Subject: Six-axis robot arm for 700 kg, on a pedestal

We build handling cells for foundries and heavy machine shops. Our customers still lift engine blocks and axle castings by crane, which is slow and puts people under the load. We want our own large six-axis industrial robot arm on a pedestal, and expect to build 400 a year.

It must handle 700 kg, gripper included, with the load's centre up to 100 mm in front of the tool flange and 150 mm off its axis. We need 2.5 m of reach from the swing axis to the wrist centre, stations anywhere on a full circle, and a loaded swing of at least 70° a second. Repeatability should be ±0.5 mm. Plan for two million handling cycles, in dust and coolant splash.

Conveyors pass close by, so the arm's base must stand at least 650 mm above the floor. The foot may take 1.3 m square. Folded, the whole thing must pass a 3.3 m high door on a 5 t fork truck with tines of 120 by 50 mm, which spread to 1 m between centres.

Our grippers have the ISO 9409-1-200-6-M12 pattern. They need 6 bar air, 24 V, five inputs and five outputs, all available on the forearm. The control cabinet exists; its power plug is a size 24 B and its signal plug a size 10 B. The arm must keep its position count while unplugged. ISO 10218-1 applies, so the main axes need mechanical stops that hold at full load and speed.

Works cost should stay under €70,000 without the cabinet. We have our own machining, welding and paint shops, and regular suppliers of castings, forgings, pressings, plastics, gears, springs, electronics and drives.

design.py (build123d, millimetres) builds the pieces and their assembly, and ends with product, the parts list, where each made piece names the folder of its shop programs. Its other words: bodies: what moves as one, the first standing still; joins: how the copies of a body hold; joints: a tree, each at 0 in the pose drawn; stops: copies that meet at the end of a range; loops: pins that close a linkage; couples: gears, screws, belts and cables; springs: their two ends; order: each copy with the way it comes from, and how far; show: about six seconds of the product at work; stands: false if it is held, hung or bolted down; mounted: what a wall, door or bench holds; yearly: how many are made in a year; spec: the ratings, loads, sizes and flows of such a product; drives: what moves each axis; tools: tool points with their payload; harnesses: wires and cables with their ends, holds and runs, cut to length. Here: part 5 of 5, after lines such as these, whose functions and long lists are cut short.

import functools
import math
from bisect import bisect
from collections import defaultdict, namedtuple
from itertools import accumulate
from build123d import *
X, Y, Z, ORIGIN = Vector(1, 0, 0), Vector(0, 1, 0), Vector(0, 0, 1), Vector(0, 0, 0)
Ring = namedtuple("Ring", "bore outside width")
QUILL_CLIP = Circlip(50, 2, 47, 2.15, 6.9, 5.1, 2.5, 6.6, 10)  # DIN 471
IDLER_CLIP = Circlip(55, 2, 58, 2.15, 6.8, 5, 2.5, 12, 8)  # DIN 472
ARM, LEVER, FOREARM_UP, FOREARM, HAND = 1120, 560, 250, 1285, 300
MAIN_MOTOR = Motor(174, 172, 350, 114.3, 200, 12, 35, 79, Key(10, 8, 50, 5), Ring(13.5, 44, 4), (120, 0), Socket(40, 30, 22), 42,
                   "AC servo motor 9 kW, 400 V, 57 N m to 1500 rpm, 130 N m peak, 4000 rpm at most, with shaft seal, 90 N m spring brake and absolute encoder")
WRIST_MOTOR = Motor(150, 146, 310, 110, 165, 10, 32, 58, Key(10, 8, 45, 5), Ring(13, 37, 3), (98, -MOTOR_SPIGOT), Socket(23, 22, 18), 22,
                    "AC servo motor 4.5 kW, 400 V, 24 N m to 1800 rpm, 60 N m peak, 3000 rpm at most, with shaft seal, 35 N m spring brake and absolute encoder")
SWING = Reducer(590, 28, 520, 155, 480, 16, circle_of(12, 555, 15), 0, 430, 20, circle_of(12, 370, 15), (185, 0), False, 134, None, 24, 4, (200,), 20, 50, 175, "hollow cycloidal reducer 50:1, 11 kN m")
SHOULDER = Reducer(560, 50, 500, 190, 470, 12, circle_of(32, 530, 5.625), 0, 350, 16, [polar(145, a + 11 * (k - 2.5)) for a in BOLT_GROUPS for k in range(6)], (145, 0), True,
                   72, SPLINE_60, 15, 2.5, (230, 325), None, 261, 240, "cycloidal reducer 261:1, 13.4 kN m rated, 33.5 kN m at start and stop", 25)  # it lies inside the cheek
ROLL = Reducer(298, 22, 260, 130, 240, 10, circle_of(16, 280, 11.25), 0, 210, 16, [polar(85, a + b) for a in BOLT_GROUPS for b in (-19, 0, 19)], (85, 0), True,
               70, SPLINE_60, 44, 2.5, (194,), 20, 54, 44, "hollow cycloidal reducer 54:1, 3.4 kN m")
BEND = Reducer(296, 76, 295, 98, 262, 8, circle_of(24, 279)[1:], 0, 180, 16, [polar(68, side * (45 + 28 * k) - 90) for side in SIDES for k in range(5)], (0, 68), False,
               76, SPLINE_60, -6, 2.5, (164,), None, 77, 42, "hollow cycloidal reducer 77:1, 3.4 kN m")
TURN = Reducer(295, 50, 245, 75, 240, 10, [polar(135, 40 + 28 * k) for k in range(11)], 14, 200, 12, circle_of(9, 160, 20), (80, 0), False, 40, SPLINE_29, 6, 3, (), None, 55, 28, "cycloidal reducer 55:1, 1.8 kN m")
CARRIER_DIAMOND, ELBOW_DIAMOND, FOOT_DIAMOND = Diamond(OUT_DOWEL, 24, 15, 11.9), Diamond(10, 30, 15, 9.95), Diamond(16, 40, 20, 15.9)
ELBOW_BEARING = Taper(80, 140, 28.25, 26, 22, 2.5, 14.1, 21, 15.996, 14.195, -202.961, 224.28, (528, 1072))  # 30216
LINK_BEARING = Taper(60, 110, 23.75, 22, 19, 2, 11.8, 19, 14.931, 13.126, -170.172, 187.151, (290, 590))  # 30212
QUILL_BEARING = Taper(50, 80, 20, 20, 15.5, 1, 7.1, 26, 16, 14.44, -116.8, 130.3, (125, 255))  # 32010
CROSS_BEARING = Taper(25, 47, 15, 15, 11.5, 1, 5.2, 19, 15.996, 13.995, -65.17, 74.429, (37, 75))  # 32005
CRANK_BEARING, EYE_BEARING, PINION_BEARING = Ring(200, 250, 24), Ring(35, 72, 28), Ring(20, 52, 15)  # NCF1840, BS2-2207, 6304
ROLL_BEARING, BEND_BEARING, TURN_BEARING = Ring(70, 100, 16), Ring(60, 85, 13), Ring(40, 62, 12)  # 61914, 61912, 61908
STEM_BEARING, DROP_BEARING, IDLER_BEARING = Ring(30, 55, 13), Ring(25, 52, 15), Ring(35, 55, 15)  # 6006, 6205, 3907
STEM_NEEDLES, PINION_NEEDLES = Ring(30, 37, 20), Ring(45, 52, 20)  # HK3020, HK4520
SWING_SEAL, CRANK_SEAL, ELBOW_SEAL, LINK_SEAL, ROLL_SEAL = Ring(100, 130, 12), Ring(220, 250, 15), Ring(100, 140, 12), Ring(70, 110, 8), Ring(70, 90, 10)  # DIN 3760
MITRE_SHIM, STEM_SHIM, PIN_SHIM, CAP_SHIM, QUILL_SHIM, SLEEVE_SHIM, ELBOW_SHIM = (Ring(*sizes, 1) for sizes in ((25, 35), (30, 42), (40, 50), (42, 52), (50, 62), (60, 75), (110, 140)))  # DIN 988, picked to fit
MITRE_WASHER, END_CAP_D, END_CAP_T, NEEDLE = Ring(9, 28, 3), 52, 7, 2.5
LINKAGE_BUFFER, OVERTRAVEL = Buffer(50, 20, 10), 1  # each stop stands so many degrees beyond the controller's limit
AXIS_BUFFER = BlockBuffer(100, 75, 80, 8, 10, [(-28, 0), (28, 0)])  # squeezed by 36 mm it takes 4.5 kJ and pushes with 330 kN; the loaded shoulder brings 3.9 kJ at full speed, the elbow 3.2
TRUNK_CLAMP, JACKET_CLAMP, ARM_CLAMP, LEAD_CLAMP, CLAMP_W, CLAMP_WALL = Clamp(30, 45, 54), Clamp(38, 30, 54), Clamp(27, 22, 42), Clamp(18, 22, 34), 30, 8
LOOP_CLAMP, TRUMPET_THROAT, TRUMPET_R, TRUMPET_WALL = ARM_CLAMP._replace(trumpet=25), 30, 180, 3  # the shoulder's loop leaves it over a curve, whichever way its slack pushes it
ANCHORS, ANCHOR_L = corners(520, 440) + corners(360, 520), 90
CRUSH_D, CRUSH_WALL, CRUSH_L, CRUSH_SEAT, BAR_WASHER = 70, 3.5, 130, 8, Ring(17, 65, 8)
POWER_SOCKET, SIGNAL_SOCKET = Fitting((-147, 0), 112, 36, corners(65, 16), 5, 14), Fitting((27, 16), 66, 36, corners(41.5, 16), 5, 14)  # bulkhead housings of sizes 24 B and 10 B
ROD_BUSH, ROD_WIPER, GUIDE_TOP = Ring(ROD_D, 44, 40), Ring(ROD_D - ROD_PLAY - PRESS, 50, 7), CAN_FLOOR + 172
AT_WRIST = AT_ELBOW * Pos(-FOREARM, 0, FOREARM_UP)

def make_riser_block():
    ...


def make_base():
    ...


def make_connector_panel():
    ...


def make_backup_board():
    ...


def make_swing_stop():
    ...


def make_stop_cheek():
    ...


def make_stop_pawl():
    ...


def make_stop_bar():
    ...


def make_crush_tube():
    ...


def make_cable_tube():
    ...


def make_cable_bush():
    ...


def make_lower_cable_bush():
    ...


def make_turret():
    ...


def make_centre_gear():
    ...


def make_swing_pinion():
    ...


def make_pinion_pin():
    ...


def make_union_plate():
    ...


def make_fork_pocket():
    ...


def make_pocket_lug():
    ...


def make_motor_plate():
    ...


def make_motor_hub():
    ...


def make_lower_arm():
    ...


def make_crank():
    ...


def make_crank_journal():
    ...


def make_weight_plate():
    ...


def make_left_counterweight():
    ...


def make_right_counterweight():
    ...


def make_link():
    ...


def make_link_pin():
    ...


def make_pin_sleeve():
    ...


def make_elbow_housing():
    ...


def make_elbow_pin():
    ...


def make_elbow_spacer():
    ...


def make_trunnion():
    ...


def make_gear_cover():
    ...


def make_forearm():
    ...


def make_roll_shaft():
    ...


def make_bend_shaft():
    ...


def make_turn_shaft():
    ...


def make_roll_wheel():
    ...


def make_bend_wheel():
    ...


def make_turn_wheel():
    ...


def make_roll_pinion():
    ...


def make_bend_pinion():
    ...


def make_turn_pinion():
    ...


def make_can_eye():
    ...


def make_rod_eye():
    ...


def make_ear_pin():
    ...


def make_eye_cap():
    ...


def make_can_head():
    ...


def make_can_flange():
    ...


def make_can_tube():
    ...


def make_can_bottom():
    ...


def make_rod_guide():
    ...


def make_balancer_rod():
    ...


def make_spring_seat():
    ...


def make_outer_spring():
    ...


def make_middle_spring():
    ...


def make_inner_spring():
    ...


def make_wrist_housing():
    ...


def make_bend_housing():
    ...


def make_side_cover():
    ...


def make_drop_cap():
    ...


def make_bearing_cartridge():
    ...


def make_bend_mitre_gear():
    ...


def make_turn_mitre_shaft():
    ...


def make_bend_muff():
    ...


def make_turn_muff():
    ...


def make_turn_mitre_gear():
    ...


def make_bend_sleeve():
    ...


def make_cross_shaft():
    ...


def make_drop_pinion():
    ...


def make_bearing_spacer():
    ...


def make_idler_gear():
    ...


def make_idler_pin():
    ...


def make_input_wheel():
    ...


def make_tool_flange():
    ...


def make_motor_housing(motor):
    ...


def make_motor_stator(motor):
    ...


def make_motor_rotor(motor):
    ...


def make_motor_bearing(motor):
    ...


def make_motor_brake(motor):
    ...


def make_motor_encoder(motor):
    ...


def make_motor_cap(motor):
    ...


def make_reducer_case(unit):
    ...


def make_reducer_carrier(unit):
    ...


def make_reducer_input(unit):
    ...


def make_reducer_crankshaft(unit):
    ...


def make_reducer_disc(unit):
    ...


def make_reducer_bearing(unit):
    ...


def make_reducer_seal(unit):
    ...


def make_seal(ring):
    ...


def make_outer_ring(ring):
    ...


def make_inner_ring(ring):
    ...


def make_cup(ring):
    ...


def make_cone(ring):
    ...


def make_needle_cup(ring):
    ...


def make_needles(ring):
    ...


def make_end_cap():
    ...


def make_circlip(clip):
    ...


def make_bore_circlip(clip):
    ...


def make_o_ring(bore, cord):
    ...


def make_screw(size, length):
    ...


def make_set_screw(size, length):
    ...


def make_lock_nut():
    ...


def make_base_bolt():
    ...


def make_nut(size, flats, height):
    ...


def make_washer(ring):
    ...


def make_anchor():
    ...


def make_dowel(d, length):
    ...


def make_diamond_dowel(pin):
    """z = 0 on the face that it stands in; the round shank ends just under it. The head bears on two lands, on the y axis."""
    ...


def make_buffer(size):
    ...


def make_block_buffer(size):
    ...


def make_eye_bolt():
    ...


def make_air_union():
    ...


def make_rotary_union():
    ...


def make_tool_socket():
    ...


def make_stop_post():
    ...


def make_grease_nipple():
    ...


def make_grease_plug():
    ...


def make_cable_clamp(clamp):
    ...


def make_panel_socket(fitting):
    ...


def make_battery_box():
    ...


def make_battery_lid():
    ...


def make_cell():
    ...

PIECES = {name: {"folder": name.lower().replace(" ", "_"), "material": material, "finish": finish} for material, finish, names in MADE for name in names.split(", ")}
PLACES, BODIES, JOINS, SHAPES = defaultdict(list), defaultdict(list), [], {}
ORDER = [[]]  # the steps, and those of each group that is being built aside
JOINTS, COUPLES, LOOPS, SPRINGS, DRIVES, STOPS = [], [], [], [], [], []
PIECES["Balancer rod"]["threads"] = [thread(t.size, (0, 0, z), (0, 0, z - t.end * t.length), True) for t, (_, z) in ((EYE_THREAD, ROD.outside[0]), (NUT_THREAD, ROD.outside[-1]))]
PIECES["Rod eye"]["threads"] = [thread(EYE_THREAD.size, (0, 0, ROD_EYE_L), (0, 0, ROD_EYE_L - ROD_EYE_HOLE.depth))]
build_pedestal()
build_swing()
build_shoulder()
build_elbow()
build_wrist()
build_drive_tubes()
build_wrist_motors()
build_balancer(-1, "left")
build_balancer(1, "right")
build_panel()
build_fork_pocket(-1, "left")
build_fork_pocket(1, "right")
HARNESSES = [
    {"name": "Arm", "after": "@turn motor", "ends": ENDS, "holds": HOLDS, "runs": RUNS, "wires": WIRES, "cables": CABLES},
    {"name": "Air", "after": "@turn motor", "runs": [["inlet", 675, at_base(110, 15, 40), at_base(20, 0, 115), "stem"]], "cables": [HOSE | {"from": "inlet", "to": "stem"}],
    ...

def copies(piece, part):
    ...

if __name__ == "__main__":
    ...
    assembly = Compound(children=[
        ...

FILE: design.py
        *copies("Riser block", make_riser_block()),  # Riser block
        *copies("Diamond dowel 16x40", make_diamond_dowel(FOOT_DIAMOND)),  # Diamond dowel 16x40
        *copies("Dowel 16x40", make_dowel(16, 40)),  # Dowel 16x40
        *copies("Floor anchor", make_anchor()),  # Floor anchor
        *copies("Washer M20", make_washer(Ring(21, 37, 3))),  # Washer M20
        *copies("Nut M20", make_nut(20, 30, 18)),  # Nut M20
        *copies("Turret", make_turret()),  # Turret
        *copies("Shaft seal 100x130", make_seal(SWING_SEAL)),  # Shaft seal 100x130
        *copies("Pinion pin", make_pinion_pin()),  # Pinion pin
        *copies("O-ring 472x4", make_o_ring(472, 4)),  # O-ring 472x4
        *copies("Swing reducer case", make_reducer_case(SWING)),  # Swing reducer case
        *copies("Swing reducer carrier", make_reducer_carrier(SWING)),  # Swing reducer carrier
        *copies("Swing reducer input gear", make_reducer_input(SWING)),  # Swing reducer input gear
        *copies("Swing reducer crankshaft", make_reducer_crankshaft(SWING)),  # Swing reducer crankshaft
        *copies("Swing reducer cycloid disc", make_reducer_disc(SWING)),  # Swing reducer cycloid disc
        *copies("Swing reducer main bearing", make_reducer_bearing(SWING)),  # Swing reducer main bearing
        *copies("Swing reducer seal", make_reducer_seal(SWING)),  # Swing reducer seal
        *copies("Diamond dowel 12x24", make_diamond_dowel(CARRIER_DIAMOND)),  # Diamond dowel 12x24
        *copies("O-ring 200x4", make_o_ring(200, 4)),  # O-ring 200x4
        *copies("Grease nipple", make_grease_nipple()),  # Grease nipple
        *copies("Centre gear", make_centre_gear()),  # Centre gear
        *copies("Screw M8x35", make_screw(8, 35)),  # Screw M8x35
        *copies("Screw M16x50", make_screw(16, 50)),  # Screw M16x50
        *copies("Base", make_base()),  # Base
        *copies("Cable tube", make_cable_tube()),  # Cable tube
        *copies("Cable bush", make_cable_bush()),  # Cable bush
        *copies("Lower cable bush", make_lower_cable_bush()),  # Lower cable bush
        *copies("Screw M20x60", make_screw(20, 60)),  # Screw M20x60
        *copies("Earth screw", make_screw(6, 10)),  # Earth screw
        *copies("Cable clamp 30", make_cable_clamp(TRUNK_CLAMP)),  # Cable clamp 30
        *copies("Screw M6x75", make_screw(6, 75)),  # Screw M6x75
        *copies("Cable clamp 38", make_cable_clamp(JACKET_CLAMP)),  # Cable clamp 38
        *copies("Screw M6x65", make_screw(6, 65)),  # Screw M6x65
        *copies("Cable clamp 27 with trumpet", make_cable_clamp(LOOP_CLAMP)),  # Cable clamp 27 with trumpet
        *copies("Cable clamp 27", make_cable_clamp(ARM_CLAMP)),  # Cable clamp 27
        *copies("Screw M6x55", make_screw(6, 55)),  # Screw M6x55
        *copies("Screw M6x50", make_screw(6, 50)),  # Screw M6x50
        *copies("Cable clamp 18", make_cable_clamp(LEAD_CLAMP)),  # Cable clamp 18
        *copies("Union plate", make_union_plate()),  # Union plate
        *copies("Rotary union", make_rotary_union()),  # Rotary union
        *copies("Stop buffer 75", make_block_buffer(AXIS_BUFFER)),  # Stop buffer 75
        *copies("Grease plug", make_grease_plug()),  # Grease plug
        *copies("Washer M24", make_washer(Ring(25, 44, 4))),  # Washer M24
        *copies("Base bolt", make_base_bolt()),  # Base bolt
        *copies("Swing stop", make_swing_stop()),  # Swing stop
        *copies("Stop cheek", make_stop_cheek()),  # Stop cheek
        *copies("Stop pawl", make_stop_pawl()),  # Stop pawl
        *copies("Stop bar", make_stop_bar()),  # Stop bar
        *copies("Crush tube", make_crush_tube()),  # Crush tube
        *copies("Large washer 16x65", make_washer(BAR_WASHER)),  # Large washer 16x65
        *copies("Stop post", make_stop_post()),  # Stop post
        *copies("Screw M16x45", make_screw(16, 45)),  # Screw M16x45
        *copies("O-ring 120x3", make_o_ring(120, 3)),  # O-ring 120x3
        *copies("Main motor housing", make_motor_housing(MAIN_MOTOR)),  # Main motor housing
        *copies("Main motor stator", make_motor_stator(MAIN_MOTOR)),  # Main motor stator
        *copies("Main motor rotor", make_motor_rotor(MAIN_MOTOR)),  # Main motor rotor
        *copies("Main motor brake", make_motor_brake(MAIN_MOTOR)),  # Main motor brake
        *copies("Main motor encoder", make_motor_encoder(MAIN_MOTOR)),  # Main motor encoder
        *copies("Main motor encoder cap", make_motor_cap(MAIN_MOTOR)),  # Main motor encoder cap
        *copies("Main motor bearing", make_motor_bearing(MAIN_MOTOR)),  # Main motor bearing
        *copies("Swing pinion", make_swing_pinion()),  # Swing pinion
        *copies("Large washer 12x44", make_washer(Ring(13.5, 44, 4))),  # Large washer 12x44
        *copies("Screw M12x25", make_screw(12, 25)),  # Screw M12x25
        *copies("Bearing 6304 outer ring", make_outer_ring(PINION_BEARING)),  # Bearing 6304 outer ring
        *copies("Bearing 6304 inner ring", make_inner_ring(PINION_BEARING)),  # Bearing 6304 inner ring
        *copies("Screw M12x35", make_screw(12, 35)),  # Screw M12x35
        *copies("Lower arm", make_lower_arm()),  # Lower arm
        *copies("Stop buffer 50", make_buffer(LINKAGE_BUFFER)),  # Stop buffer 50
        *copies("Bearing NCF1840 outer ring", make_outer_ring(CRANK_BEARING)),  # Bearing NCF1840 outer ring
        *copies("Bearing NCF1840 inner ring", make_inner_ring(CRANK_BEARING)),  # Bearing NCF1840 inner ring
        *copies("Shaft seal 220x250", make_seal(CRANK_SEAL)),  # Shaft seal 220x250
        *copies("Crank", make_crank()),  # Crank
        *copies("Crank journal", make_crank_journal()),  # Crank journal
        *copies("Shoulder reducer case", make_reducer_case(SHOULDER)),  # Shoulder reducer case
        *copies("Shoulder reducer carrier", make_reducer_carrier(SHOULDER)),  # Shoulder reducer carrier
        *copies("Shoulder reducer input gear", make_reducer_input(SHOULDER)),  # Shoulder reducer input gear
        *copies("Shoulder reducer crankshaft", make_reducer_crankshaft(SHOULDER)),  # Shoulder reducer crankshaft
        *copies("Shoulder reducer cycloid disc", make_reducer_disc(SHOULDER)),  # Shoulder reducer cycloid disc
        *copies("Shoulder reducer main bearing", make_reducer_bearing(SHOULDER)),  # Shoulder reducer main bearing
        *copies("Shoulder reducer seal", make_reducer_seal(SHOULDER)),  # Shoulder reducer seal
        *copies("O-ring 230x2.5", make_o_ring(230, 2.5)),  # O-ring 230x2.5
        *copies("O-ring 325x2.5", make_o_ring(325, 2.5)),  # O-ring 325x2.5
        *copies("Screw M16x160", make_screw(16, 160)),  # Screw M16x160
        *copies("O-ring 464x2.5", make_o_ring(464, 2.5)),  # O-ring 464x2.5
        *copies("Motor plate", make_motor_plate()),  # Motor plate
        *copies("Painted screw M12x90", make_screw(12, 90)),  # Painted screw M12x90
        *copies("Motor hub", make_motor_hub()),  # Motor hub
        *copies("Elbow housing", make_elbow_housing()),  # Elbow housing
        *copies("Diamond dowel 10x30", make_diamond_dowel(ELBOW_DIAMOND)),  # Diamond dowel 10x30
        *copies("Dowel 10x30", make_dowel(10, 30)),  # Dowel 10x30
        *copies("Forearm", make_forearm()),  # Forearm
        *copies("Shaft seal 70x90", make_seal(ROLL_SEAL)),  # Shaft seal 70x90
        *copies("Painted screw M16x50", make_screw(16, 50)),  # Painted screw M16x50
        *copies("Elbow pin", make_elbow_pin()),  # Elbow pin
        *copies("Elbow spacer", make_elbow_spacer()),  # Elbow spacer
        *copies("Shaft seal 100x140", make_seal(ELBOW_SEAL)),  # Shaft seal 100x140
        *copies("Bearing 30216 outer ring", make_cup(ELBOW_BEARING)),  # Bearing 30216 outer ring
        *copies("Bearing 30216 inner ring", make_cone(ELBOW_BEARING)),  # Bearing 30216 inner ring
        *copies("Shim 110x140x1", make_washer(ELBOW_SHIM)),  # Shim 110x140x1
        *copies("Trunnion", make_trunnion()),  # Trunnion
        *copies("Screw M10x30", make_screw(10, 30)),  # Screw M10x30
        *copies("Link", make_link()),  # Link
        *copies("Bearing 30212 outer ring", make_cup(LINK_BEARING)),  # Bearing 30212 outer ring
        *copies("Bearing 30212 inner ring", make_cone(LINK_BEARING)),  # Bearing 30212 inner ring
        *copies("Shaft seal 70x110", make_seal(LINK_SEAL)),  # Shaft seal 70x110
        *copies("Pin sleeve", make_pin_sleeve()),  # Pin sleeve
        *copies("Shim 40x50x1", make_washer(PIN_SHIM)),  # Shim 40x50x1
        *copies("Link pin", make_link_pin()),  # Link pin
        *copies("Screw M8x20", make_screw(8, 20)),  # Screw M8x20
        *copies("Screw M16x65", make_screw(16, 65)),  # Screw M16x65
        *copies("Weight plate", make_weight_plate()),  # Weight plate
        *copies("Left counterweight", make_left_counterweight()),  # Left counterweight
        *copies("Painted screw M16x85", make_screw(16, 85)),  # Painted screw M16x85
        *copies("Eye bolt", make_eye_bolt()),  # Eye bolt
        *copies("Right counterweight", make_right_counterweight()),  # Right counterweight
        *copies("O-ring 234x2.5", make_o_ring(234, 2.5)),  # O-ring 234x2.5
        *copies("Wrist housing", make_wrist_housing()),  # Wrist housing
        *copies("Bend mitre gear", make_bend_mitre_gear()),  # Bend mitre gear
        *copies("Needle bearing HK3020 cup", make_needle_cup(STEM_NEEDLES)),  # Needle bearing HK3020 cup
        *copies("Needle bearing HK3020 needles", make_needles(STEM_NEEDLES)),  # Needle bearing HK3020 needles
        *copies("Bearing cartridge", make_bearing_cartridge()),  # Bearing cartridge
        *copies("Bearing 32010 outer ring", make_cup(QUILL_BEARING)),  # Bearing 32010 outer ring
        *copies("Bearing 32010 inner ring", make_cone(QUILL_BEARING)),  # Bearing 32010 inner ring
        *copies("Shim 50x62x1", make_washer(QUILL_SHIM)),  # Shim 50x62x1
        *copies("Circlip 50", make_circlip(QUILL_CLIP)),  # Circlip 50
        *copies("Turn mitre shaft", make_turn_mitre_shaft()),  # Turn mitre shaft
        *copies("Shim 30x42x1", make_washer(STEM_SHIM)),  # Shim 30x42x1
        *copies("Bearing 6006 outer ring", make_outer_ring(STEM_BEARING)),  # Bearing 6006 outer ring
        *copies("Bearing 6006 inner ring", make_inner_ring(STEM_BEARING)),  # Bearing 6006 inner ring
        *copies("Turn muff", make_turn_muff()),  # Turn muff
        *copies("Bend muff", make_bend_muff()),  # Bend muff
        *copies("Screw M8x25", make_screw(8, 25)),  # Screw M8x25
        *copies("Roll reducer case", make_reducer_case(ROLL)),  # Roll reducer case
        *copies("Roll reducer carrier", make_reducer_carrier(ROLL)),  # Roll reducer carrier
        *copies("Roll reducer input gear", make_reducer_input(ROLL)),  # Roll reducer input gear
        *copies("Roll reducer crankshaft", make_reducer_crankshaft(ROLL)),  # Roll reducer crankshaft
        *copies("Roll reducer cycloid disc", make_reducer_disc(ROLL)),  # Roll reducer cycloid disc
        *copies("Roll reducer main bearing", make_reducer_bearing(ROLL)),  # Roll reducer main bearing
        *copies("Roll reducer seal", make_reducer_seal(ROLL)),  # Roll reducer seal
        *copies("O-ring 194x2.5", make_o_ring(194, 2.5)),  # O-ring 194x2.5
        *copies("Screw M16x120", make_screw(16, 120)),  # Screw M16x120
        *copies("Cross shaft", make_cross_shaft()),  # Cross shaft
        *copies("Bend sleeve", make_bend_sleeve()),  # Bend sleeve
        *copies("Bearing 32005 outer ring", make_cup(CROSS_BEARING)),  # Bearing 32005 outer ring
        *copies("Bearing 32005 inner ring", make_cone(CROSS_BEARING)),  # Bearing 32005 inner ring
        *copies("Shim 25x35x1", make_washer(MITRE_SHIM)),  # Shim 25x35x1
        *copies("Bearing spacer", make_bearing_spacer()),  # Bearing spacer
        *copies("Shim 60x75x1", make_washer(SLEEVE_SHIM)),  # Shim 60x75x1
        *copies("Bend reducer case", make_reducer_case(BEND)),  # Bend reducer case
        *copies("Bend reducer carrier", make_reducer_carrier(BEND)),  # Bend reducer carrier
        *copies("Bend reducer input gear", make_reducer_input(BEND)),  # Bend reducer input gear
        *copies("Bend reducer crankshaft", make_reducer_crankshaft(BEND)),  # Bend reducer crankshaft
        *copies("Bend reducer cycloid disc", make_reducer_disc(BEND)),  # Bend reducer cycloid disc
        *copies("Bend reducer main bearing", make_reducer_bearing(BEND)),  # Bend reducer main bearing
        *copies("Bend reducer seal", make_reducer_seal(BEND)),  # Bend reducer seal
        *copies("Turn mitre gear", make_turn_mitre_gear()),  # Turn mitre gear
        *copies("Large washer 8x28", make_washer(MITRE_WASHER)),  # Large washer 8x28
        *copies("Screw M8x16", make_screw(8, 16)),  # Screw M8x16
        *copies("O-ring 164x2.5", make_o_ring(164, 2.5)),  # O-ring 164x2.5
        *copies("Painted screw M8x90", make_screw(8, 90)),  # Painted screw M8x90
        *copies("O-ring 256x2.5", make_o_ring(256, 2.5)),  # O-ring 256x2.5
        *copies("Bend housing", make_bend_housing()),  # Bend housing
        *copies("Drop pinion", make_drop_pinion()),  # Drop pinion
        *copies("Bearing 6205 outer ring", make_outer_ring(DROP_BEARING)),  # Bearing 6205 outer ring
        *copies("Bearing 6205 inner ring", make_inner_ring(DROP_BEARING)),  # Bearing 6205 inner ring
        *copies("Shim 42x52x1", make_washer(CAP_SHIM)),  # Shim 42x52x1
        *copies("Drop cap", make_drop_cap()),  # Drop cap
        *copies("Painted screw M6x16", make_screw(6, 16)),  # Painted screw M6x16
        *copies("Idler gear", make_idler_gear()),  # Idler gear
        *copies("Bearing 3907 outer ring", make_outer_ring(IDLER_BEARING)),  # Bearing 3907 outer ring
        *copies("Bearing 3907 inner ring", make_inner_ring(IDLER_BEARING)),  # Bearing 3907 inner ring
        *copies("Circlip 55", make_bore_circlip(IDLER_CLIP)),  # Circlip 55
        *copies("Idler pin", make_idler_pin()),  # Idler pin
        *copies("Screw M10x25", make_screw(10, 25)),  # Screw M10x25
        *copies("Screw M16x35", make_screw(16, 35)),  # Screw M16x35
        *copies("Side cover", make_side_cover()),  # Side cover
        *copies("O-ring 246x3", make_o_ring(246, 3)),  # O-ring 246x3
        *copies("Input wheel", make_input_wheel()),  # Input wheel
        *copies("Turn reducer case", make_reducer_case(TURN)),  # Turn reducer case
        *copies("Turn reducer carrier", make_reducer_carrier(TURN)),  # Turn reducer carrier
        *copies("Turn reducer input gear", make_reducer_input(TURN)),  # Turn reducer input gear
        *copies("Turn reducer crankshaft", make_reducer_crankshaft(TURN)),  # Turn reducer crankshaft
        *copies("Turn reducer cycloid disc", make_reducer_disc(TURN)),  # Turn reducer cycloid disc
        *copies("Turn reducer main bearing", make_reducer_bearing(TURN)),  # Turn reducer main bearing
        *copies("Turn reducer seal", make_reducer_seal(TURN)),  # Turn reducer seal
        *copies("Screw M10x50", make_screw(10, 50)),  # Screw M10x50
        *copies("Tool flange", make_tool_flange()),  # Tool flange
        *copies("Screw M12x30", make_screw(12, 30)),  # Screw M12x30
        *copies("Sealing cap", make_end_cap()),  # Sealing cap
        *copies("Painted screw M10x40", make_screw(10, 40)),  # Painted screw M10x40
        *copies("Needle bearing HK4520 cup", make_needle_cup(PINION_NEEDLES)),  # Needle bearing HK4520 cup
        *copies("Needle bearing HK4520 needles", make_needles(PINION_NEEDLES)),  # Needle bearing HK4520 needles
        *copies("Roll wheel", make_roll_wheel()),  # Roll wheel
        *copies("Bearing 61914 outer ring", make_outer_ring(ROLL_BEARING)),  # Bearing 61914 outer ring
        *copies("Bearing 61914 inner ring", make_inner_ring(ROLL_BEARING)),  # Bearing 61914 inner ring
        *copies("Roll shaft", make_roll_shaft()),  # Roll shaft
        *copies("O-ring 55x3", make_o_ring(55, 3)),  # O-ring 55x3
        *copies("Bend wheel", make_bend_wheel()),  # Bend wheel
        *copies("Bearing 61912 outer ring", make_outer_ring(BEND_BEARING)),  # Bearing 61912 outer ring
        *copies("Bearing 61912 inner ring", make_inner_ring(BEND_BEARING)),  # Bearing 61912 inner ring
        *copies("Bend shaft", make_bend_shaft()),  # Bend shaft
        *copies("Turn wheel", make_turn_wheel()),  # Turn wheel
        *copies("Bearing 61908 outer ring", make_outer_ring(TURN_BEARING)),  # Bearing 61908 outer ring
        *copies("Bearing 61908 inner ring", make_inner_ring(TURN_BEARING)),  # Bearing 61908 inner ring
        *copies("Turn shaft", make_turn_shaft()),  # Turn shaft
        *copies("Gear cover", make_gear_cover()),  # Gear cover
        *copies("Painted screw M10x30", make_screw(10, 30)),  # Painted screw M10x30
        *copies("Air union", make_air_union()),  # Air union
        *copies("Tool socket", make_tool_socket()),  # Tool socket
        *copies("O-ring 98x3", make_o_ring(98, 3)),  # O-ring 98x3
        *copies("Wrist motor housing", make_motor_housing(WRIST_MOTOR)),  # Wrist motor housing
        *copies("Wrist motor stator", make_motor_stator(WRIST_MOTOR)),  # Wrist motor stator
        *copies("Wrist motor rotor", make_motor_rotor(WRIST_MOTOR)),  # Wrist motor rotor
        *copies("Wrist motor brake", make_motor_brake(WRIST_MOTOR)),  # Wrist motor brake
        *copies("Wrist motor encoder", make_motor_encoder(WRIST_MOTOR)),  # Wrist motor encoder
        *copies("Wrist motor encoder cap", make_motor_cap(WRIST_MOTOR)),  # Wrist motor encoder cap
        *copies("Wrist motor bearing", make_motor_bearing(WRIST_MOTOR)),  # Wrist motor bearing
        *copies("Roll pinion", make_roll_pinion()),  # Roll pinion
        *copies("Large washer 12x37", make_washer(Ring(13, 37, 3))),  # Large washer 12x37
        *copies("Bend pinion", make_bend_pinion()),  # Bend pinion
        *copies("Turn pinion", make_turn_pinion()),  # Turn pinion
        *copies("Ear pin", make_ear_pin()),  # Ear pin
        *copies("Can tube", make_can_tube()),  # Can tube
        *copies("Can flange", make_can_flange()),  # Can flange
        *copies("Can bottom", make_can_bottom()),  # Can bottom
        *copies("Rod guide", make_rod_guide()),  # Rod guide
        *copies("Rod bush", make_washer(ROD_BUSH)),  # Rod bush
        *copies("Rod wiper", make_seal(ROD_WIPER)),  # Rod wiper
        *copies("Outer spring", make_outer_spring()),  # Outer spring
        *copies("Middle spring", make_middle_spring()),  # Middle spring
        *copies("Inner spring", make_inner_spring()),  # Inner spring
        *copies("Balancer rod", make_balancer_rod()),  # Balancer rod
        *copies("Spring seat", make_spring_seat()),  # Spring seat
        *copies("Lock nut M24", make_lock_nut()),  # Lock nut M24
        *copies("Can head", make_can_head()),  # Can head

        *copies("Can eye", make_can_eye()),  # Can eye
        *copies("Painted screw M8x30", make_screw(8, 30)),  # Painted screw M8x30
        *copies("Set screw M12", make_set_screw(12, 16)),  # Set screw M12
        *copies("Rod eye", make_rod_eye()),  # Rod eye
        *copies("Bearing BS2-2207 outer ring", make_outer_ring(EYE_BEARING)),  # Bearing BS2-2207 outer ring
        *copies("Bearing BS2-2207 inner ring", make_inner_ring(EYE_BEARING)),  # Bearing BS2-2207 inner ring
        *copies("Eye cap", make_eye_cap()),  # Eye cap
        *copies("Connector panel", make_connector_panel()),  # Connector panel
        *copies("Power socket", make_panel_socket(POWER_SOCKET)),  # Power socket
        *copies("Screw M4x10", make_screw(4, 10)),  # Screw M4x10
        *copies("Signal socket", make_panel_socket(SIGNAL_SOCKET)),  # Signal socket
        *copies("Battery box", make_battery_box()),  # Battery box
        *copies("Backup cell", make_cell()),  # Backup cell
        *copies("Battery lid", make_battery_lid()),  # Battery lid
        *copies("Screw M4x12", make_screw(4, 12)),  # Screw M4x12
        *copies("Standoff", make_nut(3, 5.5, 12)),  # Standoff
        *copies("Screw M3x10", make_screw(3, 10)),  # Screw M3x10
        *copies("Backup board", make_backup_board()),  # Backup board
        *copies("Screw M3x6", make_screw(3, 6)),  # Screw M3x6
        *copies("Screw M6x16", make_screw(6, 16)),  # Screw M6x16
        *copies("Fork pocket", make_fork_pocket()),  # Fork pocket
        *copies("Pocket lug", make_pocket_lug()),  # Pocket lug
    ])

ROBOT_KG, PEDESTAL_KG = 2800, 900
product = {
    "name": "Six-axis parallel-link robot, 700 kg, on a pedestal",
    "yearly": 400,
    "pieces": PIECES,
    "bodies": BODIES,
    "joins": JOINS,
    "joints": JOINTS,
    "stops": STOPS,
    "loops": LOOPS,
    "couples": COUPLES,
    "springs": SPRINGS,
    "drives": DRIVES,
    "tools": [{"on": "Tool flange-1", "at": list(AT_WRIST.position - Z * HAND), "payload_kg": 700}],
    "harnesses": HARNESSES,
    "order": ORDER[0],
    "show": [
        {"move": dict(zip(("swing", "shoulder", "elbow", "roll", "bend", "turn"), pose)), "seconds": 1.6}
        for pose in ((0, -80, -25, 0, 25, 0), (90, -50, 10, 0, -10, 180), (90, -75, 0, 120, 60, 0), (0, 0, 0, 0, 0, 0))],
    "stands": False,
    "mounted": ["Floor plate-1", *[f"Floor anchor-{k + 1}" for k in range(len(ANCHORS))]],
    "spec": {"grams": 1000 * (ROBOT_KG + PEDESTAL_KG)},
}
